We get asked every week for a pool cleaner that doesn't trail a mains cable, so I want us to build one: a robot on tracks, fed through a cord from a battery that floats above it. It's for private pools up to 10 x 5 m and 2.5 m deep, floor and walls. One charge has to give two hours of cleaning. Plan on 20,000 a year. Our cost, packed, should stay under 170 euros, with the tooling paid back over four years.

The owner is one person at the pool's edge. Robot and battery together should weigh no more than 10.5 kg. With the handle down and the cord laid aside, the robot has to fit a storage space 480 mm wide, 450 mm long and 350 mm high. It should hold about 1 kg of wet leaves and sand, at least 4.5 litres, and you should see how full it is without opening anything. Emptying must need no tools, and worn tracks and brushes should come off with a screwdriver. People will haul it out by the handle or by the cord, whatever we tell them, so each must take a pull of 150 N. It lives in chlorinated or salt water and then dries in full sun. Everything electrical must be sealed to IP68.

We have our own moulding shop, toolroom and assembly hall. Our regular suppliers do sheet metal, machining, casting, extrusion, rubber, foam, textiles, electronics and battery packs, so don't feel tied to one way of making things.

**Design reasoning**

**What the pool asks**

Floor and walls of the largest pool are 50 + 75 = 125 m². At 2.5 m the water presses with 25 kPa. The worst pulls are 150 N on the handle and 150 N on the cord. I measure x from the middle, y to the rear from midway between the axles, and z up from the tracks' underside.

**1. Suction through the middle, sealed parts at the back**

Water enters a slot 236 x 29 mm underneath, rises through a basket and leaves upward at the rear. The hull itself is the suction chamber, which saves a separate filter housing. At 0.19 m/s the slot sweeps 0.236 x 0.19 x 7,200 = 323 m² in two hours, or 2.6 passes.

All motors and the control board share one sealed block behind the basket. Motors inside the rear roller would fit its 59 mm bore, but each would need its own sealed housing and supply. One block needs one gasket, one sealed socket and four shaft seals. Its sealed room, about 1.9 litres, also carries much of the robot's weight in water.

**2. Two motors, so that it can turn**

One motor for both tracks is cheaper, but then something else must steer. I give each track a 24 V, 6 W gearmotor and turn by running them at different speeds. Motor current and a motion sensor replace encoders, which helps the cost.

Gears of 14, 28 and 36 teeth bring the power down to the rear axle:
- Speed: 108 x 14/36 = 42 rpm; on the belt's pitch radius of 43 mm, 0.19 m/s.
- Torque given: 0.55 x 36/14 = 1.41 N m, or 1.25 N m after about 6% loss in each mesh.
- Torque needed on the left, the harder side: three brush sections at an allowed 0.3 N m, plus about 0.1 N m for climbing, makes 1.0 N m. Bush friction under the belt's pull, up to 2 x 0.2 x 80 N x 0.0085 m = 0.27 N m, uses up the margin.

The gears are acetal and run wet without grease. Each wheel turns in a 25 mm long acetal bush. The belt's middle lies within the bush's length, so its pull does not overhang.

**3. Brushes that don't lock the tracks together**

A one-piece rear roller would tie the tracks together. I part it, and both halves run on one 8 mm stainless rod. The front roller is in three sections, the outer two at 6 degrees, joined by ball couplers with dogs. The middle section is driven from the left only; its right coupler has no dogs.

The fins reach 51 mm from the axle and the tracks 45 mm, so the fins bend on the floor and scrub.

**4. Pump and battery**

The impeller's blades rise 32.4 mm a turn. At 2,000 rpm through 36.6 cm², that is 14 m³/h without slip; I count on 12. The motor gives 21 W / 209 rad/s = 0.1 N m, which is also the most I expect the impeller to need.

On average the pump draws 26 W and each track, at half its rated torque, 7 W: 40 W in all. Eight cells in series hold 28.8 V x 3.2 Ah = 92 Wh, enough for 2.3 hours. The battery weighs about 1.1 kg. Its tub and brim displace about 1.2 litres with the air caught under the brim, so it floats near its brim with the dome in reserve.

**5. Getting it out of the water**

At 150 N on the handle, an 8 kg robot with 1 kg of dirt can hold only about 6 litres of water. So the sump has 24 drain slots, 39 cm² in all, with a flap below them that opens as the robot leaves the water. At 100 mm head they pass about 3 litres a second. How slowly the full hull must be lifted is to be tested.

The handle is a channel of glass-filled PP. With 150 N in the middle of a 270 mm span, the moment is 10 N m and the stress at its lips about 23 MPa. Its pins are trapped between shell and pump cover, whose front two screws, nearer to the pins, take about 53 N each.

The cord's pull goes into a screwed clamp at each end, so the plugs carry none of it while the clamps grip.

**6. Emptying by hand**

The lid is clear, opens 148 degrees and snaps shut. The basket lifts straight out and holds about 5.5 litres. A duckbill in its floor shuts on the dirt when the flow stops.

**7. Keeping water out of the block**

The gasket is an O-ring 3 mm thick in a groove 2.35 mm deep, squeezed 22%. Water pressure pushes the cover on to it. The pump shaft has two lip seals with grease between them, and each drive shaft has one.

**8. Leads that can't be swapped dangerously**

The supply on a motor header would destroy a bridge. The supply connector therefore has a 5 mm pitch, the motors' 3.96 mm and the water sensor's 2 mm. Peak current is 1 + 1 + 2.2 = 4.2 A; the cord's sockets carry 10 A.

**How the pieces are made**

At 20,000 a year moulds should pay for themselves, and the cost aim rules out machined or cast housings.
- Chassis, shell, pump cover, side frames and plates, wheels, battery case: moulded ASA, for the sun. They need draft and even walls; slides draw the side holes.
- Lid: moulded clear PC. Basket and its screen: moulded ABS, with die-cut polyester mesh.
- Motor case and cover, impeller, handle, cord clamps: moulded PP with 30% glass.
- Duct, grille, basket handles, cord float: moulded PP.
- Gears, bushes, idlers, couplers, hangers, latch: moulded acetal.
- Belts: TPU, moulded 0.7% short as endless loops, to need no tensioner; if creep slackens them in tests, they must be shorter.
- Brush mats and skirt: moulded TPE. Duckbill: pressed silicone.
- Roller tubes: sawn PVC pipe with moulded ABS hubs, cheaper than long moulded rollers.
- Motor brackets: stamped galvanised steel, dry inside the block.
- Foam rings, seals and float core: cut foam.
- Bought: motors, cells, protection board, water sensor, seals, bearings, sockets, plugs, cord, pins, screws.

**Order of assembly**

1. Fit seals, bearings, motors, water sensor, socket and board; run each motor with a wet cloth on the sensor's wall; close the block; add impeller, duct and foam seals.
2. Fit flap, block, pinions and skirt to the chassis, then the middle brush.
3. Screw on the shell from below. Plug in and clamp the cord. Lay in the handle, then fit pump cover and grille.
4. Set in the outer brushes and the rear roller. Build each side with its gears, idlers and belt, screw it on, then push on the wheels.
5. Fit the intake rollers, basket and lid. Thread the float's foam core on to the cord before the second plug goes on, and close the float round it. Then build and seal the battery.

For a new belt, two wheels and four screws free a side, and five more free its plate.

**Check against the brief**

- Pool of 10 x 5 m: 2.6 passes by calculation, without turns and overlap; coverage is to be tested. Climbing walls: missed by calculation. I aim at about 0.4 kg in water, and every extra gram of robot counts against it. The jet alone presses it on with 3.3 kg/s x 0.91 m/s = 3.0 N, so 0.4 kg slides unless friction reaches 1.3, which TPU on wet tiles doesn't. Closed-cell foam in the hull must carry more of it; how much is to be tested on wet tiles, with the basket empty and full.
- Depth 2.5 m: met for reach, with a 3 m cord.
- Two hours: to be tested; 2.3 hours at the estimated mean draw, which the open drives may raise.
- Mass: met, 9.1 kg of 10.5 by estimate (8 + 1.1).
- Size: width and length met, 432 x 403 mm with the handle down. Height missed: the body is 312 mm high on straight fins, but the cord's float, fixed just above it, still reaches above 370 mm when it is tilted aside by 49 degrees. It must be snapped on further up the cord and laid aside with it; whether the cord then bends over below 350 mm and still clears the tracks is to be tested.
- Dirt: met for volume, about 5.5 litres against 4.5. How well it is seen through the lid and the mesh of the top screen is to be tested.
- Emptying without tools: met. Tracks and brushes with a screwdriver: met, but a side must come off for a belt or a roller.
- 150 N on the handle: to be tested; the bar's 23 MPa is a third of PP-GF30's 70 or so, but weld lines, pins, welds and screws are open. 150 N on the cord: to be tested, since it hangs on the clamps' grip and pries at the two screws that hold the robot's clamp.
- Chlorine, salt and sun: to be tested by ageing, above all the acetal parts in chlorine and the clear lid in the sun. The cells' heat in the sun is to be measured against their usual 60 °C.
- IP68: to be tested on the closed block and battery.
- 20,000 a year: not shown; the processes suit it, but machine and assembly hours are to be worked out.
- 170 euros: not costed, nor is the tooling over 80,000 robots; both sums are due before release. Moulding, sawn tubes, brushed motors and no encoders serve it.

Two drives stay open. The pump motor has no margin at its rated torque, only its peak of 0.2 N m, and seal friction comes on top: it needs a stronger motor or flatter blades. The left motor drives one brush section more than the right: it needs more torque too, or shorter fins. A trade-off I accept: the three motor plugs are alike, so a swap shows only in a test run before the block is closed.

What I don't accept is the battery's switch as the only stop, since fingers could then meet running tracks or the impeller once the robot is hauled out. A water sensor on the inside of the motor case's front wall reads through 3 mm of plastic, so it needs no hole. Glue doesn't hold on PP, so the sensor slides into two moulded rails, which press it to the wall. When the hull drains or the signal is lost, the controller stops all motors, and it starts none in the dry. The sensor's delay is to be tested, above all with a film of water left on the wall, and it adds cost.

**What the model still lacks**

The model that follows has neither the foam, the float's new place nor the changed drives. All three hold up its release, though the float needs no new mould.

design.py (build123d, millimetres) builds the pieces and their assembly, and ends with product, the parts list, where each made piece names the folder of its shop programs. Its other words: bodies: what moves as one, the first standing still; joins: how the copies of a body hold; joints: a tree, each at 0 in the pose drawn; stops: copies that meet at the end of a range; couples: gears, screws, belts and cables; rolls: how it runs on the floor; springs: their two ends; cables: drawn only; order: each copy with the way it comes from, and how far; show: about six seconds of the product at work; along: threaded on before the wire is fixed; limbs: a latch, tab or flap that bends as part of its piece; yearly: how many are made in a year; spec: the ratings, loads, sizes and flows of such a product; drives: what moves each axis; tools: tool points with their payload. Part 1 of 4:

FILE: design.py
"""Tracked pool cleaning robot with a floating battery. x across, the latch toward -y, z up."""

import math

from build123d import *


# ---------------------------------------------------------------- sizes

WALL, THIN, FINE = 3, 2.5, 0.6  # FINE: the draft of seats, ribs and deep cores
PILOT, CLEAR, BOSS = 2.8, 3.9, 8  # for 3.5 mm thread-forming screws
SMALL_PILOT, SMALL_CLEAR, SMALL_BOSS = 2.3, 3.2, 6.5  # for 2.9 mm ones
SLOPE = 14  # lid, rim and seam fall toward the front

# Tracks
HALF_BASE, AXLE_Z = 142.5, 45
REAR, FRONT = (HALF_BASE, AXLE_Z), (-HALF_BASE, AXLE_Z)
TREAD, BELT_BODY, BELT_TOOTH = 1.2, 3.5, 2.6
BELT_STRETCH = 1  # the free belt lies this far inside its path: 0.7% short, up to 40 N of tension
BELT_X0, BELT_X1 = 185.5, 213
WHEEL_TEETH, FLUTES = 32, 32
WHEEL_R = AXLE_Z - TREAD - BELT_BODY + BELT_STRETCH
FACE_R, FACE_X0, FACE_X1, DISH = 41.5, 213.3, 215.8, 5
IDLER_R, POST_D = 16, 9
IDLER_Z = AXLE_Z - WHEEL_R + BELT_TOOTH + IDLER_R
APEX = (47, 118)
IDLERS = [APEX, (0, IDLER_Z), (-58, IDLER_Z)]
STAYS = [(55, 55), (-80, 55)]
RIM_X, WEB_X0, WEB_X1 = 174, 182.5, 185
BUSH_D, BUSH_X1, JOURNAL_D = 23, 207.5, 17
GUSSETS, GUSSET_R, GUSSET_X, RIB_T = 12, 34.5, 194.5, 2  # round each bush's seat, inside the wheel
AXLE_RIBS = [(-30, 81), (-14, 71), (2, 150), (16, 150), (30, 128)]  # angle and reach from the front axle
RIB_RELIEF = [(0, 180), (33.5, 176.7), (35, RIM_X), (0, RIM_X)]  # radius and x of the room for the outer brush's end
HEX, HEX_PLAY, SHAFT_END, SHANK_PILOT, WHEEL_SEAT = 10, 0.15, 204, 14, 207
FEET = [(-85, -64, -74), (65, 85, 74)]  # from, to and the screw, along y
FOOT_X, FOOT_T, TAB_X, TABS_Y = 120, 4.3, 155, (-54, 55)
DOWELS, DOWEL_D, DOWEL_X = [(-30, 111), (30, 122)], 8, 163  # they locate each frame in the chassis' wall
HEAD_COLLAR = (7.6, 10.4, 2.5)  # bore, outside and height of the guards round the screw heads underneath

# Gears
MODULE, PINION_TEETH, IDLER_TEETH, ROLLER_TEETH = 2, 14, 28, 36
GEAR_X0, GEAR_W, GEAR_WEB, GEAR_PLAY, STUD_D = 174.7, 7.5, 2.8, 0.2, 16
PINION_X0, PINION_HUB_D, PINION_HUB_X = 173.5, 14, 153
GEAR_WALL, GEAR_COVER_T, GEAR_COVER_BOSS = [(108, 4), (62.7, 72), (62.7, 151)], 2, (96, 44)  # the wall ahead of the gears, in (y, z)
IDLER_ANGLE, PINION_ANGLE = 137, 104  # the lines of centres, from the rear axle upward

# Brushes
TUBE_D, TUBE_WALL, STRETCH = 63, 2, 1.4  # PVC pipe 63 x 2; mats and rings are stretched over it
MAT_R, FIN_R, FIN_ROWS, FOAM_D = 34, 51, 20, 97
WIDE_MAT, NARROW_MAT, FIN_SLANT = 141, 75, 13
WIDE_FOAM, NARROW_FOAM = 46, 17.5
MIDDLE_TUBE, OUTER_TUBE = 166, 74
REAR_END, REAR_SPLIT, REAR_GAP = 162, -23, 1  # the rear roller is parted at the left edge of its foam ring
REAR_ROD, REAR_ROD_D, ROD_CHAMFER, REAR_FLOAT = 304, 8, 1, 1.5  # both halves run on one rod
HUB_FLANGE, HUB_BOSS, HUB_SPIGOT, HUB_SOCKET, HUB_SLEEVE = 2.5, 8.5, 14, 22, 23
BOW, MAT_SHIFT = 6, -7  # the outer front brushes stand BOW degrees off the axle
COLLAR, COUPLER_REACH, BALL_R, CUP_DEPTH = 2.8, 12, 12, 14.5
DOGS, DOG_R, DOG_HALF, DOG_T = 6, 18, 4, 3.7
HANGER_X, HANGER_SCREWS = 90, (-131, -106)  # reached through the basket's opening

# Body: corners of the right half in plan, from the middle of the front to the middle of the back (x, y, radius)
SEAM = [(0, -192, 1000), (178, -182, 56), (178, 52, 500), (177, 179, 60), (0, 186, 1500)]
RIM = [(0, -158, 1500), (149, -155, 46), (149, 52, 400), (146, 158, 40), (0, 162, 1500)]
FLOOR = [(0, -188, 1000), (171, -178, 52), (165, 52, 500), (164, 163, 38), (0, 168, 1500)]
SEAM_KNEE, SEAM_Z, FLOOR_Z = 52, 189, 102
CREST_Y, CREST_R, BACK_FALL = 72, 170, 21
SUMP, SUMP_Z = (128, -84, 82), 22  # half width, front, back
INTAKE_LOW, INTAKE_TOP, INTAKE_Z = (118, -1, 28), (75, 2, 26), 109
VALVE_T, COLLAR_H = 1.5, 16
TOWERS = [(s * 140, y) for s in (-1, 1) for y in (-92, 2)]
POCKETS, POCKET_Z = [(-70, 175), (70, 175)], 185  # the rear shell screws, behind the roller
TOWER_DROP, LAP = 22, 3
OPENING = (128.5, -143, 52)

# Lid: sizes along and across its slope, from the hinge
HINGE_Y, HINGE_Z, KNUCKLE_R, LID_PIN, PIN_D = 57, 300, 4, 4, 3
KNUCKLE_X0, KNUCKLE_X1, KNUCKLE_END = 72, 95, 107
LID_TOP, LID_FOOT, LID_CROWN = (126, -197, 45.5), (134, -213.5, 48), 3000  # half width, front, corner; radius across
CAMBER, CAMBER_RISE = (11, 38, 179), 8.5  # where the lid's top starts to rise, peaks and runs out
RIM_W, LEDGE_W, LID_BACK, LID_OPEN = -16.5, -22, -3, 148
PANEL, PANEL_W, RING_V = (86, -176, -22), (-1.5, 6.5), -107  # half width, front, back; its floor at the front and the back
LATCH_HALF, LATCH_SLIT, LATCH_SCREW, LATCH_SHELF, LATCH_NOTCH = 59, 36.5, (48, -190), -9.5, (-144.6, -136)
BADGE, BADGE_V = (54, 16), -190

# Rear deck and handle
DECK_HALF, DECK_Y0, DECK_Y1 = 118, 62, 159
DECK_TOP = [(50, 300), (114, 294, 130), (170, 277)]
DECK_SCREWS = [(s * 102, y) for s in (-1, 1) for y in (76, 138)]
PUMP, OUTLET_D, OUTLET_Z = (-29, 113), 81, 300
CORD_AT, CORD_D, CORD_HOLE = (72, 128), 9, 27
CLAMP_BORE, CLAMP_W, CLAMP_T, CLAMP_SCREWS, CLAMP_EARS, CLAMP_Z = 8, 11, 3.5, 13, 27, 271
WELL_D, FOAM_T, FOAM_GAP = 44, 6, 4.3  # the well round the plug; the foam seals, free and fitted
PIVOT, PIVOT_D, HANDLE_ANGLE = (94, 287), 10, 17
ARM_X, BAR_V, BOW_R = 129, 87, 38  # the inside of the bow
BAR_SECTION, END_SECTION = (20, 17, 13), (12, 9, 6)  # depth, half height, corner
HANDLE_RIBS = (-80, -40, 0, 40, 80)
FLOAT_HALF, FLOAT_R, FLOAT_LUGS, FLOAT_LEAN = 54, 26, (-43, -16, 16, 43), 13

# Underside
ROLLER_Y, ROLLER_R, ROLLER_W, ROLLER_X, CARRIER_PITCH, CARRIER_SCREW_Y = 33, 16, 17, 41, 116, 59
FLAP_HALF, FLAP_FRONT, FLAP_AXIS, FLAP_OPEN, FLAP_COIL = 82, -76, (-7, 17.5), 50, (-12, 2)
FLAP_ROD, CLIP_X, CLIP_GROOVE = 180, 87.5, (2.3, 0.7)  # DIN 6799 2.3
SKIRT_T, SKIRT_Y, RETAINER_X = 1.5, 73, 92

# Basket
BASKET, BASKET_R, BASKET_WALL, BASKET_W = (121, -134, 46), 42, 2, -19.7
SCREEN_Y, SCREEN_RISE, MESH_T = 46.5, 5.7, 0.5
GUIDE_TOP = 135
GRIP_Y, GRIP_LEG, GRIP_T, GRIP_TRAVEL, GUIDE_H, TINE = (-68, 8), 9, 3.8, 35, 22, 22

CASE, CASE_R, CASE_Z0, CASE_Z1 = (-138, 138, 68, 146), 14, 105, 196
FLANGE, FLANGE_T, COVER_T, SCREW_LINE = 13.5, 4.5, 3.5, 9.5
GASKET_AT, GASKET_D, GROOVE_W, GROOVE_DEPTH = 3.5, 3, 3.8, 2.35
CASE_SCREWS = [(s * x, y) for s in (-1, 1) for x in (25, 75, 125) for y in (CASE[2] - SCREW_LINE, CASE[3] + SCREW_LINE)] + [(s * (CASE[1] + SCREW_LINE), 107) for s in (-1, 1)]
CASE_FEET = [(-84, 134), (84, 134), (14, 96)]
MOTOR_SHAFT, SHAFT_FLAT, FLAT_L, SEAL_D, SEAL_W = 8, 3, 12, 18, 7  # lip seal 8 x 18 x 7
GEARBOX_X, GEARBOX_D, GEARBOX_L, CAN_D, CAN_L, GEARBOX_OFFSET, GEARBOX_BOLTS = 131, 37, 24, 36, 50, 7, 15.5  # 37 mm gearmotor
NOSE_X, NOSE_D, FORK_X = 152, 24, 146
GEARBOX_PILOT, PUMP_PILOT = 13, 16
SHEET, BRACKET_Z, BRACKET_SCREWS = 1.5, 122, [(106, 129), (120, 129)]
PUMP_FACE, PUMP_BOLTS, PUMP_SCREWS, TOWER_Z = 194, 15, 32, 209
IMPELLER_Z, IMPELLER_R, IMPELLER_HUB, BLADES, BLADE_RISE = 233, 35, 17, 3, 9  # about 12 m3/h at 2000 rpm, for 0.1 N m at most
DUCT_R, DUCT_Z0, DUCT_Z1, DUCT_POSTS, POST_R = 38.5, 230, 288, (30, 150, 210, 330), 50
SOCKET_Z, SOCKET_D, SOCKET_FLAT, SOCKET_TOWER, PLUG_L = 236, 16, 7.2, 40, 32  # M16 x 1.5 panel socket with one flat
DUCT_SEAL, WELL_SEAL = (80.5, 91), (25, 37)  # bore and outside
BOARD, BOARD_AT, BOARD_HOLES = (104, 48, 1.6), (68, 95, 186), (47.5, 19.5)
PLUG_PADS = {"J1": (27, -17), "J2": (9, -17), "J3": (-30, -17), "J4": (-10, -17), "J5": (20, 14)}  # supply, right drive, pump, left drive and water sensor
SUPPLY_PITCH, PLUG_PITCH, SENSOR_PITCH = 5, 3.96, 2  # JST NV for the supply, JST VH for the motors and JST PH for the water sensor, so that none fits another's header
SENSOR_X, SENSOR_Z, SENSOR_T = 90, 166, 1.6  # the water sensor, on an upright wall that keeps no puddle
SENSOR_TABS = (10.4, 12, -3)  # its half width below and above its shoulders, and their height from its middle

# Floating battery
BATTERY, BATTERY_R, BATTERY_SEAM, BATTERY_H, BATTERY_AT = (110, 87.5), 80, 52, 86, (215, 375)
BRIM, BRIM_T = 11, 4  # it floats with the water about halfway up its brim
CHAMBER, BATTERY_SCREW_LINE, BATTERY_SCREW_ANGLES = 21, 12.6, (24, 86)  # measured inward from the brim's edge
BATTERY_PILOT = 12  # the dome's screw holes are stepped, and their threads begin this far in
NICHE_X, NICHE_HALF, NICHE_Z, INLET_Z, ANCHOR_X, PACK_X = 44, 20, 44, 28, 95, -20
STRAP_X, STRAP_W, STRAP_RISE, STRAP_PAD = 77, 30, 30, 2
SWITCH_AT, SWITCH_Z, PEDESTAL_D, LAMP_AT, LAMP_Z = (0, 38), 98, 39, (-21, 24), 88
VENT_AT, VENT_D = (-65, 0), 6  # under the handle
CELL_D, CELL_L, CELL_PITCH, CELL_Z, LINK_T = 18.4, 65, 20, 14.5, 0.2  # 18650 cells
CELL_BUTTON, CELL_PLAY, CELL_WINDOW, LINK_W = 1.2, 0.1, 14, 6  # the plus pole's height; play at each end; the opening for the welder
HOLDER_GRIP, HOLDER_T = 8, 9.6  # how far a holder reaches over the cells, and its depth with the lips

# ---------------------------------------------------------------- places worked out from the sizes


def sin(degrees):
    return math.sin(math.radians(degrees))


def cos(degrees):
    return math.cos(math.radians(degrees))


def tan(degrees):
    return math.tan(math.radians(degrees))


def polar(r, angle, about=(0, 0)):
    return (about[0] + r * cos(angle), about[1] + r * sin(angle))


def slope_z(y, w):
    """Height at y of the plane that lies w above the lid's hinge, across the slope."""
    return HINGE_Z + w / cos(SLOPE) + (y - HINGE_Y) * tan(SLOPE)


def seam_z(y):
    return SEAM_Z - max(SEAM_KNEE - y, 0) * tan(SLOPE)


def rim_z(y):
    return min(slope_z(y, RIM_W), slope_z(CREST_Y, RIM_W) - (y - CREST_Y) * tan(BACK_FALL))


SIDE = Plane.YZ  # sketch in (y, z), depth along x
LID_PLANE = Plane(Pos(0, HINGE_Y, HINGE_Z) * Rot(SLOPE, 0, 0))
SCREEN_Z = slope_z(SCREEN_Y, BASKET_W + SCREEN_RISE)
IDLER_GEAR = polar(MODULE * (ROLLER_TEETH + IDLER_TEETH) / 2 + GEAR_PLAY, IDLER_ANGLE, REAR)
PINION = polar(MODULE * (IDLER_TEETH + PINION_TEETH) / 2 + GEAR_PLAY, PINION_ANGLE, IDLER_GEAR)
GEARBOX = (PINION[0] + GEARBOX_OFFSET, PINION[1])
DRIVE_END = PINION_HUB_X + FLAT_L - 0.5
PUMP_END = IMPELLER_Z + FLAT_L - 1
REAR_TUBE, SHORT_TUBE = [REAR_END - s * REAR_SPLIT - REAR_GAP / 2 - HUB_FLANGE for s in (1, -1)]
HUB_X = WEB_X0 - 0.2
BUSH_TAPER = (BUSH_X1 - WEB_X0) * tan(FINE)
MIDDLE_END = MIDDLE_TUBE / 2 + HUB_FLANGE + HUB_BOSS
INNER_JOINT, OUTER_JOINT = MIDDLE_END + COUPLER_REACH, HUB_X - COUPLER_REACH
MIDDLE_Y = -HALF_BASE - (OUTER_JOINT - INNER_JOINT) * tan(BOW)
COVER_Z = CASE_Z1 + COVER_T
SENSOR = Plane((SENSOR_X, CASE[2] + (CASE_Z1 - SENSOR_Z) * tan(1), SENSOR_Z), (-1, 0, 0), (0, cos(1), sin(1)))  # on the inside of the motor case's front wall, which leans by its draft
ANCHOR_Z = INLET_Z - (ANCHOR_X - NICHE_X) * tan(1)
SLEEVE_Z, WELL_Z = DUCT_Z0 + WALL + FOAM_GAP, SOCKET_Z + FOAM_GAP  # where the shell bears on its two seals
FLOAT_PLACE = Pos(CORD_AT[0] - 3, CORD_AT[1] + 1, 303) * Rot(0, 0, -25) * Rot(0, -FLOAT_LEAN, 0) * Pos(0, 0, FLOAT_HALF) * Rot(90, 0, 0)

# ---------------------------------------------------------------- outlines: lists of corners (x, y) or (x, y, radius)


def box(x0, x1, y0, y1, r=0):
    return [(x0, y0, r), (x1, y0, r), (x1, y1, r), (x0, y1, r)]


def centred(half, y0, y1, r=0, back=None):
    back = r if back is None else back
    return [(-half, y0, r), (half, y0, r), (half, y1, back), (-half, y1, back)]


def both_sides(half):
    return half + [(-x, *rest) for x, *rest in reversed(half) if x > 0]


def hexagon(flats):
    return [polar(flats / 2 / cos(30), 60 * k) for k in range(6)]


def around(circles, grow=0):
    """The outline of a band round circles (x, y, radius) that follow each other counter-clockwise."""
    lines, corners = [], []
    for (x0, y0, r0), (x1, y1, r1) in zip(circles, circles[1:] + circles[:1]):
        angle = math.atan2(y1 - y0, x1 - x0) - math.acos((r0 - r1) / math.hypot(x1 - x0, y1 - y0))
        lines.append((math.cos(angle), math.sin(angle)))
    for (x, y, r), a, b in zip(circles, lines[-1:] + lines, lines):
        reach = (r + grow) / (1 + a[0] * b[0] + a[1] * b[1])
        corners.append((x + (a[0] + b[0]) * reach, y + (a[1] + b[1]) * reach, r + grow))
    return corners


def bends(corners):
    """Each corner's point, the directions into and out of it, and its radius."""
    points = [Vector(*c[:2]) for c in corners]
    for k, (p, c) in enumerate(zip(points, corners)):
        yield p, (p - points[k - 1]).normalized(), (points[(k + 1) % len(points)] - p).normalized(), c[2] if len(c) > 2 else 0


def inset(corners, by):
    way = math.copysign(1, sum(a[0] * b[1] - a[1] * b[0] for a, b in zip(corners, corners[1:] + corners[:1])))
    moved = []
    for p, a, b, r in bends(corners):
        q = p + Vector(-a.Y - b.Y, a.X + b.X) * (way * by / (1 + a.dot(b)))
        moved.append((q.X, q.Y, r and max(r - by * math.copysign(1, way * a.cross(b).Z), 0.3)))
    return moved


def runs(corners, z=0):
    """The outline's lines (start, end) and arcs (start, middle, end) at height z."""
    turns, lift = [], Vector(0, 0, z)
    for p, a, b, r in bends(corners):
        half = math.acos(max(-1, min(1, a.dot(b)))) / 2
        reach = r * math.tan(half)
        points = [p - a * reach, p + (b - a).normalized() * (r / math.cos(half) - r), p + b * reach] if r else [p]
        turns.append([q + lift for q in points])
    found = []
    for here, there in zip(turns, turns[1:] + turns[:1]):
        found += [here] * (len(here) == 3) + [[here[-1], there[0]]] * ((here[-1] - there[0]).length > 1e-6)
    return found


def edge(run):
    return Edge.make_line(*run) if len(run) == 2 else Edge.make_three_point_arc(*run)


def face(corners, z=0):
    return Face(Wire([edge(run) for run in runs(corners, z)]))


def wall_between(a, b):
    """The face between two lines or two arcs: a plane, cylinder or cone where it can be."""
    if len(a) == 2 and (a[1] - a[0]).normalized().cross((b[1] - b[0]).normalized()).length < 1e-9:
        return Face(Wire.make_polygon([a[0], a[1], b[1], b[0]]))
    if len(a) == 3:
        low, high = edge(a), edge(b)
        shift, coaxial = high.arc_center - low.arc_center, all(((p - low.arc_center) / low.radius - (q - high.arc_center) / high.radius).length < 1e-7 for p, q in zip(a, b))
        if coaxial and math.hypot(shift.X, shift.Y) < 1e-6:
            return Face.revolve(Edge.make_line(a[0], b[0]), math.degrees(low.length / low.radius), Axis(low.arc_center, (a[1] - a[0]).cross(a[2] - a[1])))
    return Face.make_surface_from_curves(edge(a), edge(b))


# ---------------------------------------------------------------- features


class Lofted(BasePartObject):
    """Straight walls through sections (outline, height)."""

    def __init__(self, *sections, on=Plane.XY, mode=Mode.ADD):
        rings = [runs(*section) for section in sections]
        walls = [wall_between(a, b) for low, high in zip(rings, rings[1:]) for a, b in zip(low, high, strict=True)]
        solid = Solid(Shell([face(*sections[0]), *walls, face(*sections[-1])]))
        super().__init__(solid.transform_shape(on.reverse_transform), mode=mode)


class Drafted(Lofted):
    """An outline at z0, extruded to z1 with draft; it narrows toward z1."""

    def __init__(self, corners, z0, z1, draft=1, on=Plane.XY, mode=Mode.ADD):
        super().__init__((corners, z0), (inset(corners, abs(z1 - z0) * tan(draft)), z1), on=on, mode=mode)


class Slab(BasePartObject):
    """An outline extruded straight from z0 to z1."""

    def __init__(self, corners, z0, z1, on=Plane.XY, mode=Mode.ADD):
        super().__init__(Solid.extrude(face(corners, z0), (0, 0, z1 - z0)).transform_shape(on.reverse_transform), mode=mode)


class Turned(BasePartObject):
    """A profile (radius, height) revolved about z, at one or several places."""

    def __init__(self, profile, at=(0, 0), on=Plane.XY, mode=Mode.ADD):
        solid = Solid.revolve(face(profile).rotate(Axis.X, 90), 360, Axis.Z)
        places = at if isinstance(at, list) else [at]
        super().__init__(Compound([solid.moved(on.location * Pos(*place)) for place in places]), mode=mode)


class Peg(Turned):
    """A boss, pin or hole of diameter d at z0, which narrows toward z1 by its draft."""

    def __init__(self, d, z0, z1, at=(0, 0), draft=0, on=Plane.XY, mode=Mode.ADD):
        super().__init__([(0, z0), (d / 2, z0), (d / 2 - abs(z1 - z0) * tan(draft), z1), (0, z1)], at, on, mode)


class Pilot(Turned):
    """The cored hole of a thread-forming screw, with its lead-in at z0."""

    def __init__(self, z0, z1, at=(0, 0), d=PILOT, on=Plane.XY, mode=Mode.SUBTRACT):
        way = math.copysign(0.5, z1 - z0)
        r = d / 2 + 0.03
        super().__init__([(0, z0), (r + 0.5, z0), (r, z0 + way), (r - abs(z1 - z0) * tan(0.55), z1), (0, z1)], at, on, mode)


class Ring(Turned):
    """A collar with its bore and outside at z0, which thins toward z1."""

    def __init__(self, bore, outside, z0, z1, at=(0, 0), draft=1, on=Plane.XY, mode=Mode.ADD):
        lean = abs(z1 - z0) * tan(draft)
        super().__init__([(bore / 2, z0), (outside / 2, z0), (outside / 2 - lean, z1), (bore / 2 + lean, z1)], at, on, mode)


CUT, KEEP, ASIDE = Mode.SUBTRACT, Mode.INTERSECT, Mode.PRIVATE


# ---------------------------------------------------------------- body


def flank(outline, height_of, heights, wall=0, lapped=False):
    """The smooth wall that runs straight from the seam to another outline, as a solid between two heights. lapped: it stands upright at the seam."""
    pairs = []
    for a, b in zip(runs(inset(both_sides(SEAM), wall)), runs(inset(both_sides(outline), wall))):
        steps = max(1, round(edge(a).length / (13 if len(a) == 3 and edge(a).radius < 100 else 22)))
        pairs += [(edge(a) @ (k / steps), edge(b) @ (k / steps)) for k in range(steps)]
    pairs = pairs[len(pairs) // 2:] + pairs[:len(pairs) // 2]
    along = [0]
    for (a, _), (b, _) in zip(pairs, pairs[1:] + pairs[:1]):
        along.append(along[-1] + (b - a).length)
    level = lambda y: SEAM_Z - tan(SLOPE) * (math.hypot(SEAM_KNEE - y, 15) + SEAM_KNEE - y) / 2
    at = lambda a, b, z: a + (b - a) * ((z - level(a.Y)) / (height_of(b.Y) - level(a.Y))) + Vector(0, 0, z)
    sections = [[at(a, b, z) for a, b in pairs] for z in heights]
    if lapped:
        knee = [at(a, b, level(a.Y) + 2) for a, b in pairs]
        sections[:1] = [[p + ((a - b).normalized() * tan(1) - Vector(0, 0, 1)) * (p.Z - heights[0]) for p, (a, b) in zip(knee, pairs)], knee]
    return Solid.make_loft([Wire([Edge.make_spline(points, periodic=True, parameters=along)]) for points in sections], ruled=True)


def under_rim(drop=0):
    profile = [(-260, 60), (260, 60), (260, rim_z(260)), (CREST_Y, rim_z(CREST_Y), CREST_R), (-260, rim_z(-260))]
    return Slab(inset(profile, drop), -260, 260, SIDE, ASIDE)


def under_seam(drop=0):
    return Slab([(-270, -20), (270, -20), (270, SEAM_Z - drop), (SEAM_KNEE, SEAM_Z - drop, 200), (-270, seam_z(-270) - drop)], -270, 270, SIDE, ASIDE)


def under_slope(w):
    return Slab(centred(300, -400, 200), w - 400, w, LID_PLANE, ASIDE)


def shell_form(wall=0):
    crest = lambda y: rim_z(y) - 6 * math.exp(-abs(y - CREST_Y) / 20)
    return flank(RIM, crest, (120, 284), wall / cos(18), wall == WALL) & under_rim(wall)


def lid_recess(wall=0):
    half, front, corner = LID_FOOT
    foot = centred(half + 1.5 + wall, front - 1.5 - wall, -2.5 + wall, corner + 1.5 + wall, 1 + wall)
    mouth = centred(half + 3.5 + wall, front - 3.5 - wall, 2 + wall, corner + 3.5 + wall, 1 + wall)
    return Lofted((inset(foot, wall * tan(10)), LEDGE_W - wall), (mouth, LEDGE_W + 11), on=LID_PLANE, mode=ASIDE)


def basket_way():
    return centred(*OPENING, BASKET_R + 4, 4)


def tower_top(y):
    return round(rim_z(y)) - TOWER_DROP


def clamp_bosses():
    return [(CORD_AT[0] + s * CLAMP_EARS, CORD_AT[1] - CLAMP_W / 2) for s in (-1, 1)]


def make_shell():
    weir = lambda x0, x1, top: Drafted(box(x0, x1, HINGE_Y - 1.5, HINGE_Y + 1.3), 276, top, FINE, mode=ASIDE)
    with BuildPart() as shell:
        add(shell_form())
        fillet([e for e in shell.edges() if e.bounding_box().min.Z > 220 and e.geom_type != GeomType.LINE], 2)
        add(under_seam(), mode=CUT)
        add((tub_form(WALL / 2) & under_seam()) - under_seam(LAP))  # laps into the chassis all round
        add(shell_form(WALL), mode=CUT)
        # A sleeve round the duct and a well round the plug shut the hull off from the deck
        under_top = Compound([lid_recess(WALL), *[Peg(BOSS, tower_top(y), 290, (x, y), -FINE, mode=ASIDE) for x, y in TOWERS], Peg(BOSS, CLAMP_Z - 13.5, 290, clamp_bosses(), -FINE, mode=ASIDE),
                              Peg(OUTLET_D + 5.5, SLEEVE_Z, 290, PUMP, -FINE, mode=ASIDE), Peg(WELL_D + 2 * THIN, WELL_Z, 290, CORD_AT, -FINE, mode=ASIDE)]).solids()
        on_top = [Peg(BOSS, deck_seat(y), 250, (x, y), -1, mode=ASIDE) for x, y in DECK_SCREWS] + [Peg(BOSS, CLAMP_Z, 260, at, -1, mode=ASIDE) for at in clamp_bosses()]
        on_top += [Drafted(box(s * (DECK_HALF - 3), s * DECK_HALF, PIVOT[0] - 4.8, PIVOT[0] + 4.8), PIVOT[1] - PIVOT_D / 2 - 0.2, 270, -FINE, mode=ASIDE) for s in (-1, 1)]  # saddles under the handle's pins
        add([solid & under_rim(1.5) for solid in under_top] + [solid - under_rim(2) for solid in on_top])
        add([Peg(BOSS - 1, POCKET_Z, 225, at, -FINE, mode=ASIDE) & shell_form(WALL / 2) for at in POCKETS])
        add([lid_recess(), Drafted(basket_way(), 220, 300, -FINE, mode=ASIDE)], mode=CUT)
        add(weir(-DECK_HALF - 5.8, DECK_HALF + 5.8, HINGE_Z - KNUCKLE_R - 0.3))  # closes the lid's open back, under its hinge
        add([weir(s * (KNUCKLE_END + 0.3), s * (DECK_HALF + 5.8), HINGE_Z - THIN) for s in (-1, 1)])
        add([*[Slab(box(s * (LATCH_SLIT - 1), s * (LATCH_HALF + 1), *LATCH_NOTCH), 215, 232, mode=ASIDE) for s in (-1, 1)],  # notches for the latch's legs
             Peg(4, 215, 240, [(s * 85, -152) for s in (-1, 1)], mode=ASIDE),  # air vents in the front rim
             Peg(OUTLET_D + 1, SLEEVE_Z, 290, PUMP, -FINE, mode=ASIDE), Peg(WELL_D, WELL_Z + THIN, 290, CORD_AT, -FINE, mode=ASIDE), Peg(CORD_HOLE, WELL_Z, WELL_Z + THIN, CORD_AT, mode=ASIDE),
             *[Pilot(tower_top(y), rim_z(y) - WALL - 0.3, (x, y), mode=ASIDE) for x, y in TOWERS], Pilot(POCKET_Z, POCKET_Z + 17, POCKETS, mode=ASIDE),
             *[Pilot(deck_seat(y), deck_seat(y) - 11.5, (x, y), mode=ASIDE) for x, y in DECK_SCREWS], Pilot(CLAMP_Z, CLAMP_Z - 11, clamp_bosses(), mode=ASIDE)], mode=CUT)
    return shell.part


def make_duct_seal():
    with BuildPart() as seal:
        Ring(*DUCT_SEAL, 0, FOAM_T, draft=0)
    return seal.part


def make_well_seal():
    with BuildPart() as seal:
        Ring(*WELL_SEAL, 0, FOAM_T, draft=0)
    return seal.part


def make_cord_clamp():
    """One jaw of an anchorage: the cord lies along y, and is squeezed from 9 to 8."""
    half = CLAMP_W / 2
    with BuildPart() as clamp:
        Drafted(centred(CLAMP_SCREWS + 4.5, -half, half, 3), 0, CLAMP_T)
        add(Peg(CLAMP_BORE + 6, -half, half, on=Plane.XZ, mode=ASIDE) & Drafted(centred(10, -half, half), 0, 10, mode=ASIDE))
        Turned([(0, -half), (CLAMP_BORE / 2 + 1, -half), (CLAMP_BORE / 2, 1.5 - half), (CLAMP_BORE / 2, half - 1.5), (CLAMP_BORE / 2 + 1, half), (0, half)], on=Plane.XZ, mode=CUT)
        Peg(CLEAR, 0, CLAMP_T, [(s * CLAMP_SCREWS, 0) for s in (-1, 1)], -1, mode=CUT)
    return clamp.part


def make_clamp_block():
    """The other jaw on the robot; its foot, on the +y side, is screwed to the shell."""
    half, bosses = CLAMP_W / 2, [(s * CLAMP_SCREWS, 0) for s in (-1, 1)]
    with BuildPart() as block:
        Drafted(centred(CLAMP_EARS - 5, -half, half), 0, WALL, FINE)
        Drafted(centred(CLAMP_EARS + 5, half - WALL, half), 0, CLAMP_W, FINE)
        add(Peg(CLAMP_BORE + 6, -half, half, on=Plane.XZ, mode=ASIDE) & Drafted(centred(10, -half, half), 0, 10, FINE, mode=ASIDE))
        Peg(BOSS, 0, CLAMP_W, bosses, 1)
        Turned([(0, -half), (CLAMP_BORE / 2 + 1, -half), (CLAMP_BORE / 2, 1.5 - half), (CLAMP_BORE / 2, half - 1.5), (CLAMP_BORE / 2 + 1, half), (0, half)], on=Plane.XZ, mode=CUT)
        Pilot(0, CLAMP_W, bosses)
        Peg(CLEAR, -half, 0, [(s * CLAMP_EARS, half) for s in (-1, 1)], on=Plane.XZ, mode=CUT)
    return block.part


def tub_form(wall=0):
    return flank(FLOOR, lambda y: FLOOR_Z, (FLOOR_Z + wall, SEAM_Z + 3), wall)


def sump_form(wall=0):
    half, front, back = SUMP
    low, high = centred(half, front, back, 5), centred(half + 2, front - 7, back + 4, 5)
    return Lofted((inset(low, wall), SUMP_Z + wall), (inset(high, wall), FLOOR_Z + WALL + 0.5 * bool(wall)), mode=ASIDE)


def intake_form(wall=0):
    """The duct from the suction slot up to the basket."""
    return Lofted((inset(centred(*INTAKE_LOW, 4), -wall), SUMP_Z), (inset(centred(*INTAKE_TOP, 4), -wall), INTAKE_Z - VALVE_T), mode=ASIDE)


def tower_form(x, y, wall=0):
    top = tower_top(y) - wall
    return Peg(2 * (7 - wall) + 2 * wall * tan(0.75), top, FLOOR_Z, (x, y), -0.75, mode=ASIDE)


def basket_guides():
    """Ribs that lead the basket's foot on to the intake duct."""
    half, front, back = BASKET
    near = lambda z: 0.3 - basket_lean(z)
    thick = lambda z: 0.9 + (GUIDE_TOP - z) * tan(0.55)
    sections = lambda z0: [(near(z0), thick(z0), z0), (near(GUIDE_TOP - 8), thick(GUIDE_TOP - 8), GUIDE_TOP - 8), (near(GUIDE_TOP) + 4, thick(GUIDE_TOP), GUIDE_TOP)]
    ribs = [[(box(s * (half + gap), s * (SUMP[0] - 2.2 + t), y - t, y + t), z) for gap, t, z in sections(SUMP_Z + 1)] for s in (-1, 1) for y in (-70, -24)]
    ribs += [[(box(x - t, x + t, front - gap, front - 7 - t), z) for gap, t, z in sections(FLOOR_Z + 1)] for x in (-40, 40)]
    ribs += [[(box(x - t, x + t, back + gap, back + 14 + t), z) for gap, t, z in sections(SUMP_Z + 1)] for x in (-70, 70)]
    return [Lofted(*rib, mode=ASIDE) for rib in ribs]


def sump_screws():
    feet = [(s * FOOT_X, y) for s in (-1, 1) for _, _, y in FEET]
    return feet + [(k * CARRIER_PITCH, CARRIER_SCREW_Y) for k in (-1, 0, 1)] + [(s * RETAINER_X, SKIRT_Y) for s in (-1, 1)]


def hanger_screws():
    return [(s * HANGER_X, y) for s in (-1, 1) for y in HANGER_SCREWS]


def carrier_pegs():
    return [(s * 9, CARRIER_SCREW_Y - 2) for s in (-1, 1)]


def roller_places():
    return [k * CARRIER_PITCH + s * ROLLER_X for k in (-1, 0, 1) for s in (-1, 1)]


def roller_pockets(wall=0):
    """Room in the sump for the tops of the four inner intake rollers."""
    half, front = ROLLER_W / 2 + 1.5 + wall, INTAKE_LOW[2] + 1 if wall else ROLLER_Y - ROLLER_R
    return [Drafted(box(x - half, x + half, front, ROLLER_Y + ROLLER_R + 1 + wall), SUMP_Z, 2 * ROLLER_R + 2 + wall, mode=ASIDE) for x in roller_places() if abs(x) < SUMP[0]]


def screw_pockets(wall=0):
    """Channels in the back wall, which lead the driver to the rear shell screws."""
    return [Drafted(inset(box(x - 4.5, x + 4.5, y - 4.5, y + 30, 4), -wall), POCKET_Z - THIN + wall, FLOOR_Z + 8, -0.75, mode=ASIDE) for x, y in POCKETS]


def nose_fork(s):
    """Takes a nose of the motor block, and holds its pinion in mesh."""
    (y, z), half = PINION, NOSE_D / 2 + 0.3
    slot = [(y - half + 0.2, z - half - 0.5, 8), (y + half - 0.2, z - half - 0.5, 8), (y + half, z + 4), (y + half + 2, z + 8), (y - half - 2, z + 8), (y - half, z + 4)]
    return Drafted(box(s * (FORK_X - 1.4), s * (FORK_X + 1.4), y - 24, y + 24), FLOOR_Z + 1, z + 8, FINE, mode=ASIDE) - Slab(slot, s * (FORK_X - 2), s * (FORK_X + 2), SIDE, ASIDE)


def make_chassis():
    deck = FLOOR_Z + WALL
    with BuildPart() as chassis:
        add(tub_form() & under_seam())
        add(sump_form())
        add([tub_form(WALL), sump_form(WALL)], mode=CUT)
        add(tub_form(WALL / 2 - 0.2) - under_seam(LAP + 0.3), mode=CUT)  # rebate for the shell
        add([intake_form(WALL), *roller_pockets(THIN), *[tower_form(x, y) for x, y in TOWERS], *basket_guides(), nose_fork(-1), nose_fork(1), *[pocket & tub_form(WALL / 2) for pocket in screw_pockets(THIN)]])
        add([intake_form(), *roller_pockets(), *[tower_form(x, y, THIN) for x, y in TOWERS], *screw_pockets()], mode=CUT)
        for x, y in TOWERS:  # cups that lead the shell's bosses on to their screws
            Turned([(BOSS / 2 + 0.2, 0), (7, 0), (6.9, 3), (BOSS / 2 + 1.2, 3)], (x, y), Plane.XY.offset(tower_top(y)))
        Peg(CLEAR, 200, 260, TOWERS, mode=CUT)
        Peg(CLEAR, POCKET_Z - THIN, POCKET_Z, POCKETS, mode=CUT)
        tabs = [(s * TAB_X, y) for s in (-1, 1) for y in TABS_Y]
        Peg(BOSS, deck, FLOOR_Z + 14, tabs, 1)
        Pilot(FLOOR_Z, FLOOR_Z + 11.5, tabs)
        Peg(BOSS, SUMP_Z + WALL, SUMP_Z + 14, sump_screws(), 1)
        Pilot(SUMP_Z, SUMP_Z + 11.5, sump_screws())
        Peg(CLEAR, FLOOR_Z, deck, hanger_screws() + CASE_FEET, mode=CUT)
        with Locations((-55, 0), (55, 0)):  # ribs that carry the basket
            Drafted(centred(1.2, -132, -96), deck, INTAKE_Z)
        Drafted(centred(100, CASE[3] + 2, CASE[3] + 4.4), deck, deck + 6)  # guide for the motor block
        for s in (-1, 1):
            Peg(PINION_HUB_D + 0.5, s * 158, s * 180, PINION, on=SIDE, mode=CUT)
            Peg(DOWEL_D + 0.15, s * 158, s * 180, DOWELS, on=SIDE, mode=CUT)
        with Locations(*[(panel * 52 + k * 6, 0) for panel in (-1, 0, 1) for k in [n - 3.5 for n in range(8)]]):  # drain grille
            Slab(centred(1.5, FLAP_FRONT + 6, -16), SUMP_Z - 1, SUMP_Z + WALL + 1, mode=CUT)
        with Locations((-98, -60), (98, -60)):  # square pockets beside the flap
            Drafted(centred(10, -10, 10, 2), SUMP_Z + WALL, SUMP_Z + 12)
            Drafted(centred(7.5, -7.5, 7.5), SUMP_Z, SUMP_Z + 9.5, mode=CUT)
        with Locations((-FLAP_HALF - 3, 0), (FLAP_HALF + 3, 0)):  # lugs for the flap's rod
            Lofted((centred(2.25, FLAP_AXIS[0] - 4.5, FLAP_AXIS[0] + 4.5), SUMP_Z), (centred(2.1, FLAP_AXIS[0] - 3.8, FLAP_AXIS[0] + 3.8), FLAP_AXIS[1] - 4))
        with Locations(*[(x + s * 1.3, FLAP_AXIS[0]) for x, s in zip(FLAP_COIL, (-1, 1))]):  # fins on both sides of its spring
            Slab(centred(1, -2.5, 2.5), SUMP_Z, FLAP_AXIS[1] + PIN_D / 2 + 0.1)
        Peg(PIN_D + 0.15, -FLAP_HALF - 6, FLAP_HALF + 6, FLAP_AXIS, on=SIDE, mode=CUT)
        Peg(4, SUMP_Z, SUMP_Z - 2.5, [(k * CARRIER_PITCH + x, y) for k in (-1, 0, 1) for x, y in carrier_pegs()], 1)  # pegs for the carriers
        Peg(4, SUMP_Z, SUMP_Z - 2.5, [(x, SKIRT_Y) for x in (-45, 0, 45)], 1)  # pegs for the skirt
    return chassis.part


def deck_form(wall=0):
    top = Slab(inset([(50, 230), (170, 230), *reversed(DECK_TOP)], wall), -150, 150, SIDE, ASIDE)
    return Drafted(inset(centred(DECK_HALF + 0.4, DECK_Y0 - 0.5, DECK_Y1 + 0.4, 4, 14), wall), 245, 302, 0.6, mode=ASIDE) & top


def deck_seat(y):
    """Where the pump cover's screw wells stand on the shell's bosses."""
    return 289 if y < PIVOT[0] else 274


def pivot_forks():
    """The slots that straddle the handle's pins."""
    (y, z), r = PIVOT, PIVOT_D / 2 + 0.2
    return [Slab([(y - r, 265), (y + r, 265), (y + r, z + r, r), (y - r, z + r, r)], s * 113, s * 124, SIDE, ASIDE) for s in (-1, 1)]


def make_pump_cover():
    lid_line = 180 + SLOPE - LID_OPEN
    stop = [polar(THIN - KNUCKLE_X0 ** 2 / 2 / LID_CROWN, lid_line - 90, polar(r, lid_line, (HINGE_Y, HINGE_Z))) for r in (3, 9.5)]
    taken = [(PUMP, OUTLET_D / 2 + 6), (CORD_AT, CORD_HOLE / 2 + 6), *[(at, 11) for at in DECK_SCREWS]]
    grid = [(8 * (k + row % 2 / 2), 71 + 7 * row) for row in range(12) for k in range(-14, 14)]
    holes = [p for p in grid if abs(p[0]) < 109 - 5 * (p[1] > 143) and all(math.dist(p, at) > r for at, r in taken)]
    with BuildPart() as cover:
        add(deck_form())
        add(deck_form(THIN), mode=CUT)
        add(under_rim(), mode=CUT)
        for x, y in DECK_SCREWS:
            add(Peg(11.5, deck_seat(y), 302, (x, y), -1, mode=ASIDE) & deck_form(1))
            Peg(7.4, deck_seat(y) + THIN, 303, (x, y), -1, mode=CUT)
            Peg(CLEAR, deck_seat(y), 300, (x, y), mode=CUT)
        for s in (-1, 1):  # knuckles; the lid opens against their shoulders
            x0, x1 = s * (KNUCKLE_X0 + 0.3), s * (KNUCKLE_X1 - 0.3)
            Peg(2 * KNUCKLE_R, x0, x1, (HINGE_Y, HINGE_Z), on=SIDE)
            Slab(box(HINGE_Y, DECK_Y0 + 2, HINGE_Z - KNUCKLE_R, HINGE_Z - 1), x0, x1, SIDE)
            for x in (KNUCKLE_X0 + 2, (KNUCKLE_X0 + KNUCKLE_X1) / 2, KNUCKLE_X1 - 2):
                Slab([(DECK_Y0 - 2, HINGE_Z - 2.5), (stop[1][0] + 2, HINGE_Z - 2.5), stop[1], stop[0]], s * x - 1.2, s * x + 1.2, SIDE)
        Peg(LID_PIN, -KNUCKLE_X1, KNUCKLE_X1, (HINGE_Y, HINGE_Z), on=SIDE, mode=CUT)
        add(pivot_forks(), mode=CUT)
        Peg(OUTLET_D + 1.4, 275, 305, PUMP, -FINE, mode=CUT)
        Peg(CORD_HOLE, 275, 305, CORD_AT, -FINE, mode=CUT)
        fillet([e for e in cover.edges(Select.LAST) if e.length > 20 and not deck_form(1).is_inside(e @ 0.5)], 1.5)  # where the cord leans
        Peg(5, 275, 305, holes, mode=CUT)
    return cover.part


def lid_crown(wall=0):
    (start, peak, end), r = CAMBER, LID_CROWN - wall
    profile = [(0, -20), (r, -20), (r, start, 14 + wall), (r + CAMBER_RISE, peak, 120 - wall), (r, end, 60 + wall), (r, 250), (0, 250)]
    return Solid.revolve(face(profile).rotate(Axis.X, 90), 8, Axis.Z).moved(Plane.XZ.location * Pos(0, THIN - LID_CROWN) * Rot(0, 0, 86))


def lid_form(wall=0):
    top, foot = [inset(centred(half, front, LID_BACK + back, corner, 3), wall * 1.1) for (half, front, corner), back in ((LID_TOP, -0.5), (LID_FOOT, 0))]
    return Lofted((foot, LEDGE_W + 0.2), (top, THIN + CAMBER_RISE), mode=ASIDE) & lid_crown(wall)


def panel_floor():
    _, front, back = PANEL
    return Pos(0, back, PANEL_W[1]) * Rot(math.degrees(math.atan((PANEL_W[1] - PANEL_W[0]) / (back - front))), 0, 0)


def lid_panel(wall=0):
    """The sunken middle of the lid, which runs out toward the hinge."""
    half, front, back = PANEL
    return Drafted(inset(centred(half - 1, front - back + 1, 8, 42, 2), -wall * 0.8), -wall, 8, -25, Plane(panel_floor()), ASIDE)

def make_lid():
    screws = [(s * LATCH_SCREW[0], LATCH_SCREW[1]) for s in (-1, 1)]
    with BuildPart() as lid:
        add(lid_form())
        fillet([e for e in lid.edges() if e.bounding_box().min.Z > -3 and (abs(e.center().X) > KNUCKLE_END or e.center().Y < BADGE_V)], 2.5)
        add(lid_form(THIN), mode=CUT)
        add(Drafted(centred(DECK_HALF + 6.2, -8, 5), 1, -25, -1, mode=ASIDE) & lid_crown(THIN), mode=CUT)
        gusset = Slab([(-2, 0), (-2, -3.3), (-10, -8), (-35, -5), (-70, 4), (-70, 9), (-30, 9)], -130, 130, SIDE, ASIDE) & lid_crown(1)  # from the knuckles forward
        add([Drafted(box(s * x - 0.9, s * x + 0.9, -80, 5), 9, -9, FINE, mode=ASIDE) & gusset for s in (-1, 1) for x in (KNUCKLE_X0 - 3, KNUCKLE_X1 + 3)])
        add(lid_panel(THIN) & lid_form(1))
        add(lid_panel(), mode=CUT)
        rib = centred(112, -190, 40, 40, 0)  # holds the screen down
        ring = (Drafted(rib, 9, BASKET_W + THIN + 0.4, mode=ASIDE) - Drafted(inset(rib, 2.3), 9, -20, -1, mode=ASIDE)) & lid_form(1)
        add([ring & Drafted(box(s * (LATCH_HALF + 2), s * 125, -200, -32), 10, -21, mode=ASIDE) for s in (-1, 1)])
        Drafted(centred(LATCH_HALF + 0.5, -230, -198.5), 4, -25, -1, mode=CUT)  # bay for the latch
        for x0, x1 in ((-KNUCKLE_END, -KNUCKLE_X1), (-KNUCKLE_X0, KNUCKLE_X0), (KNUCKLE_X1, KNUCKLE_END)):
            Peg(2 * KNUCKLE_R, x0, x1, on=SIDE)
            Slab(box(-6, 0, -2, 0.5), x0, x1, SIDE)
        Drafted(centred(62, -1.5, 1.5), 1.5, -5, -3, mode=CUT)
        for s in (-1, 1):
            Slab(box(s * KNUCKLE_X0, s * KNUCKLE_X1, -KNUCKLE_R - 0.4, 0), -3, 4, mode=CUT)
            Peg(LID_PIN + 0.2, s * 65, s * KNUCKLE_END, on=SIDE, mode=CUT)
        Peg(SMALL_BOSS, LATCH_SHELF, 0.5, screws, -1)
        Pilot(LATCH_SHELF, -0.8, screws, SMALL_PILOT)
        Peg(2.2, -4, 5, [(s * 115 + a, -13 + b) for s in (-1, 1) for a in (-2, 2) for b in (-2, 2)], mode=CUT)  # air vents
        Turned([(5, -0.5), (6, 1.2), (7.2, 1.2), (8.2, -0.5)], (0, RING_V - PANEL[2]), Plane(panel_floor()))  # ring in the middle of the panel
        Drafted(inset(badge_outline(), -0.2), THIN, THIN - 0.6, on=Plane((0, BADGE_V, 0)), mode=CUT)
    return lid.part


def badge_outline():
    return centred(BADGE[0] / 2, -BADGE[1] / 2, BADGE[1] / 2, BADGE[1] / 2 - 0.5)


def make_badge():
    with BuildPart() as badge:
        Drafted(badge_outline(), 0, 3, 6)
        Drafted(inset(badge_outline(), 2), 3, 2.3, 15, mode=CUT)
    return badge.part


LATCH_PLATE = [(-206.3, 0), (-213, -17), (-212.6, -21.5)]  # its front face, from the lip down to the rim


def make_latch():
    back = [(v + 2, w) for v, w in reversed(LATCH_PLATE)]
    barb = [(-212.4, -24.4), (-216, -26.1), (-216, -26.7), (-212.4, -33), (-211, -33)]  # its ramp lets go at a push of the thumbs
    shelf = LATCH_SHELF
    with BuildPart() as latch:
        Slab([(-221, THIN - 0.4), (-221, 0.2), (LATCH_PLATE[0][0], 0), (LATCH_PLATE[0][0] + 2, 0), (-198, 0.1), (-198, THIN - 0.1), (-204, THIN + 0.1)], -70, 70, SIDE)
        Slab(centred(LATCH_HALF, -220, -199, 11, 0), -1, 4, mode=KEEP)
        Slab(LATCH_PLATE + back, -LATCH_SLIT + 0.8, LATCH_SLIT - 0.8, SIDE)
        for s in (-1, 1):  # snap legs
            Slab(LATCH_PLATE + barb + back, s * (LATCH_SLIT + 0.8), s * (LATCH_HALF - 0.5), SIDE)
        top = lambda v: shelf - (v - LATCH_SCREW[1] + 3) * tan(FINE)
        plan = both_sides([(30, -209.5, 0), (30, -198, 0), (LATCH_SCREW[0] + 6, -198, 0), (LATCH_SCREW[0] + 6, LATCH_SCREW[1] + 5.5, 4)])
        add(Slab(plan, shelf - THIN, 0, mode=ASIDE) & Slab([(-212, -20), (-180, -20), (-180, top(-180)), (-212, top(-212))], -70, 70, SIDE, ASIDE))
        Peg(SMALL_CLEAR, shelf - 4, shelf + 1, [(s * LATCH_SCREW[0], LATCH_SCREW[1]) for s in (-1, 1)], mode=CUT)
    return latch.part


KNEE = (ARM_X - BOW_R, BAR_V - BOW_R)  # the centre of the bow's corner


def channel(depth, half, r, wall=0, beyond=0):
    """Section of the bow, or of the room in it, from its round side outward."""
    lip, root = half - wall + beyond * tan(2), half - wall - (depth - wall) * tan(2)
    return [(depth + beyond, -lip), (depth + beyond, lip), (wall, root, r - wall), (wall, -root, r - wall)]


def arm_form(wall=0, beyond=0):
    """The right arm and corner; the arm tapers to a round end at the pivot."""
    bar, end = channel(*BAR_SECTION, wall, beyond), channel(*END_SECTION, wall, beyond)
    across = Plane((ARM_X, 0, 0), x_dir=(1, 0, 0), z_dir=(0, -1, 0))
    return [Solid.revolve(across * face([(end[1][0], 0), *end[1:3], (wall, 0)]), 180, Axis.X),
            Lofted((end, 0), (bar, -KNEE[1]), on=across, mode=ASIDE).solid(),
            Solid.revolve(across * face(bar, -KNEE[1]), 90, Axis((*KNEE, 0), (0, 0, 1)))]


def bow_form(wall=0, beyond=0):
    side = arm_form(wall, beyond)
    bar = Slab(channel(*BAR_SECTION, wall, beyond), -KNEE[0], KNEE[0], Plane((0, BAR_V, 0), x_dir=(0, 1, 0), z_dir=(1, 0, 0)), ASIDE)
    return bar.solid().fuse(*side, *[solid.mirror(Plane.YZ) for solid in side], glue=True)


def pivot_pin(s, x0, x1, play=0):
    """PIVOT_D thick at the deck's side, and drafted inward."""
    return Peg(PIVOT_D + 2 * (play + (x0 - DECK_HALF) * tan(FINE)), s * x0, s * x1, draft=FINE, on=SIDE, mode=ASIDE)


def make_handle():
    """A channel, open outward, with its round side toward the hand."""
    depth, half, _ = BAR_SECTION
    ribs = [Drafted(box(-half, half, x - 1, x + 1), 0, depth - 3, on=Plane((0, BAR_V, 0), x_dir=(0, 0, 1), z_dir=(0, 1, 0)), mode=ASIDE) for x in HANDLE_RIBS]
    ribs += [Drafted(box(KNEE[1] - 2.6, KNEE[1] - 0.4, -half, half), s * ARM_X, s * (ARM_X + depth - 0.6), on=SIDE, mode=ASIDE) for s in (-1, 1)]
    with BuildPart() as handle:
        add(bow_form())
        for s in (-1, 1):
            Peg(PIVOT_D + 6, s * (DECK_HALF + 0.7), s * (ARM_X + 4), on=SIDE)
        add(bow_form(THIN, 0.5) - ribs, mode=CUT)
        add([pivot_pin(s, ARM_X + 6, DECK_HALF, 0.05) for s in (-1, 1)], mode=CUT)
    return handle.part


def arm_lips():
    """The outer edge of the right arm in plan."""
    return [(ARM_X + END_SECTION[0], -20), (ARM_X + END_SECTION[0], 0), (ARM_X + BAR_SECTION[0], KNEE[1])]


def make_handle_fitting():
    """Closes an arm's channel and carries its pivot pin."""
    lips, tip = arm_lips(), DECK_HALF - 7
    with BuildPart() as fitting:
        add(arm_form(THIN + 0.03)[:2])
        Slab(lips + [(x - THIN, v) for x, v in reversed(lips)], -20, 20, mode=KEEP)
        Slab(box(ARM_X, ARM_X + 30, -20, KNEE[1] - 2.7), -20, 20, mode=KEEP)
        add(pivot_pin(1, lips[0][0] - 1, tip))
        chamfer(fitting.edges().sort_by(Axis.X)[0], 0.6)
        Peg(5.4, tip, lips[0][0] - THIN, draft=FINE, on=SIDE, mode=CUT)
    return fitting.part


def float_form(wall=0):
    with BuildPart(mode=ASIDE) as form:
        with BuildSketch():
            with BuildLine():
                end, r = FLOAT_HALF - wall, FLOAT_R - wall
                Spline((11 - wall / 2, -end), (21.5 - wall, -32), (r, 0), (21.5 - wall, 32), (11 - wall / 2, end))
                Polyline((11 - wall / 2, end), (0, end), (0, -end), (11 - wall / 2, -end))
            make_face()
        revolve(axis=Axis.Y, revolution_arc=-180)
        Drafted(centred(40, 0.05 - end, end - 0.05), -1, 40, mode=KEEP)
    return form.part


FLOAT_EYE, FLOAT_HOOK, FLOAT_CORE = 5, 2.4, (38, 67)  # depth of an eye; a hook's outer face; the foam inside


def float_lugs():
    return [(18.5 if abs(y) > 30 else 25, y) for y in FLOAT_LUGS]


def make_float_half():
    """Two of these close round the cord: hooks on one edge snap through the eyes on the other."""
    x, z = FLOAT_HOOK, -FLOAT_EYE - 0.1
    hook = [(x - 1.3, 0.5), (x - 0.1, 0.5), (x, z), (x + 0.5, z), (x + 0.5, z - 0.3), (x - 0.4, z - 2.4), (x - 1.1, z - 2.4)]
    eyes = [(-a, y) for a, y in float_lugs()]
    with BuildPart() as half:
        add(float_form())
        with Locations(*float_lugs()):
            Drafted(box(-4, x - 0.09, -3.5, 3.5, 1), 0, 3)
            Slab(hook, -2, 2, Plane.XZ)
        with Locations(*eyes):
            Drafted(box(-x - 1.9, 4, -4, 4, 1.5), 0, FLOAT_EYE)
            Drafted(box(-x - 0.1, 1.8 - x, -2.25, 2.25), 0, FLOAT_EYE, FINE, mode=CUT)
        add(float_form(2), mode=CUT)
        end = FLOAT_CORE[1] / 2 - 0.5  # ribs that squeeze the ends of the foam core
        add([Drafted(box(-FLOAT_R, FLOAT_R, s * end, s * (end + 1.6)), FLOAT_R, 7, FINE, mode=ASIDE) & float_form(1) for s in (-1, 1)])
        Peg(CORD_D - 0.6, 0, 60, on=Plane.XZ, mode=CUT)  # the lower end pinches the cord
        Peg(CORD_D + 0.2, -60, 0, on=Plane.XZ, mode=CUT)
    return half.part


def make_float_core():
    d, length = FLOAT_CORE
    with BuildPart() as core:
        Turned(box(CORD_D / 2 + 0.5, d / 2, -length / 2, length / 2))
    return core.part


FINGERS, FINGER_HALF = (30, 150, 270), 5.5  # the grille's snap fingers


def grille_slits(reach=OUTLET_D):
    """Beside each finger, and the notch for the duct's key."""
    slits = [Drafted(box(DUCT_R - 3, reach, s * FINGER_HALF, s * (FINGER_HALF + 1.4)), -14, 0, FINE, mode=ASIDE).rotate(Axis.Z, angle) for angle in FINGERS for s in (-1, 1)]
    return slits + [Drafted(box(DUCT_R - 3, reach, -1.6, 1.6), -14, -10, mode=ASIDE)]


def make_grille():
    """From the top of the duct, z = 0."""
    r, top = OUTLET_D / 2, OUTLET_Z - DUCT_Z1
    bore = DUCT_R - 0.3
    vane = [(5, -0.9), (22, -7.9, 24), (38.6, 4), (37.6, 5.5), (22, -5.9, 22.3), (5, 0.9)]
    bead = Turned([(bore + 0.6, -10.2), (bore - 0.7, -11.2), (bore - 0.7, -11.8), (bore + 0.6, -14)], mode=ASIDE)
    with BuildPart() as grille:
        Turned([(bore + 0.35, -14), (r, -14), (r - 0.3, top, 0.6), (bore - 1.4, top), (bore - 1.55, 0), (bore + 0.1, 0)])
        add([bead & Slab(box(0, r, -FINGER_HALF - 0.5, FINGER_HALF + 0.5), -14, 0, mode=ASIDE).rotate(Axis.Z, angle) for angle in FINGERS])
        add(grille_slits(), mode=CUT)
        Turned([(0, top - 2.5), (4.6, top - 2.5), (4.8, 2), (6.8, 2), (6.6, top, 1), (0, top)])
        Turned([(22.1, 2), (23.9, 2), (23.7, top), (22.3, top)])
        with PolarLocations(0, 14):
            Drafted(vane, 2, top, 1)
    return grille.part

# ---------------------------------------------------------------- tracks; round pieces lie along z, which points outward


def belt_line(grow=0):
    """The inner face of the free belt's body, in (y, z)."""
    return around([(*REAR, WHEEL_R), (*APEX, IDLER_R + BELT_TOOTH), (*FRONT, WHEEL_R)], grow - BELT_STRETCH)


def make_belt():
    """Polyether TPU of 95 Shore A."""
    pitch = 2 * HALF_BASE / 34
    lift = pitch * WHEEL_TEETH / 2 / math.pi - WHEEL_R + BELT_STRETCH  # from the inner face to the pitch line
    line = Wire([edge(run) for run in runs(belt_line(lift))])
    count = round(line.length / pitch)
    with BuildPart() as belt:  # moulded in the shape in which it is fitted, not as a round loop
        with BuildSketch():
            add(face(belt_line(BELT_BODY)))
            add(face(belt_line()), mode=CUT)
            places = [Pos(line @ (k / count)) * Rot(0, 0, math.degrees(math.atan2((line % (k / count)).Y, (line % (k / count)).X))) for k in range(count)]
            back, tip = lift - BELT_BODY, lift + BELT_TOOTH
            cleat = [(-2.9, back + 1.1), (-2.9, back + 0.3), (-2.5, back - TREAD), (2.5, back - TREAD), (2.9, back + 0.3), (2.9, back + 1.1), (1.8, lift - 0.5), (1, tip), (-1, tip), (-1.8, lift - 0.5)]
            with Locations(*places):
                add(face(cleat))
        extrude(amount=BELT_X1 - BELT_X0)
    return belt.part


def hex_flats(depth):
    """Across the flats of a drafted hexagon socket, so far above its floor."""
    return HEX + HEX_PLAY + 2 * depth * tan(FINE)


def hex_socket(z0, z1):
    """A hexagon bore with its lead-in at z0."""
    mouth = hex_flats(abs(z1 - z0))
    return Lofted((hexagon(mouth + 1), z0), (hexagon(mouth), z0 + math.copysign(0.6, z1 - z0)), (hexagon(hex_flats(0)), z1), mode=ASIDE)


def hex_shank(z0, z1):
    """The tapered hexagon that goes into such a bore, with its tip at z1."""
    length, way = abs(z1 - z0), math.copysign(0.8, z1 - z0)
    return Lofted((hexagon(hex_flats(length) - HEX_PLAY), z0), (hexagon(hex_flats(0.8) - HEX_PLAY), z1 - way), (hexagon(HEX - 1), z1), mode=ASIDE)
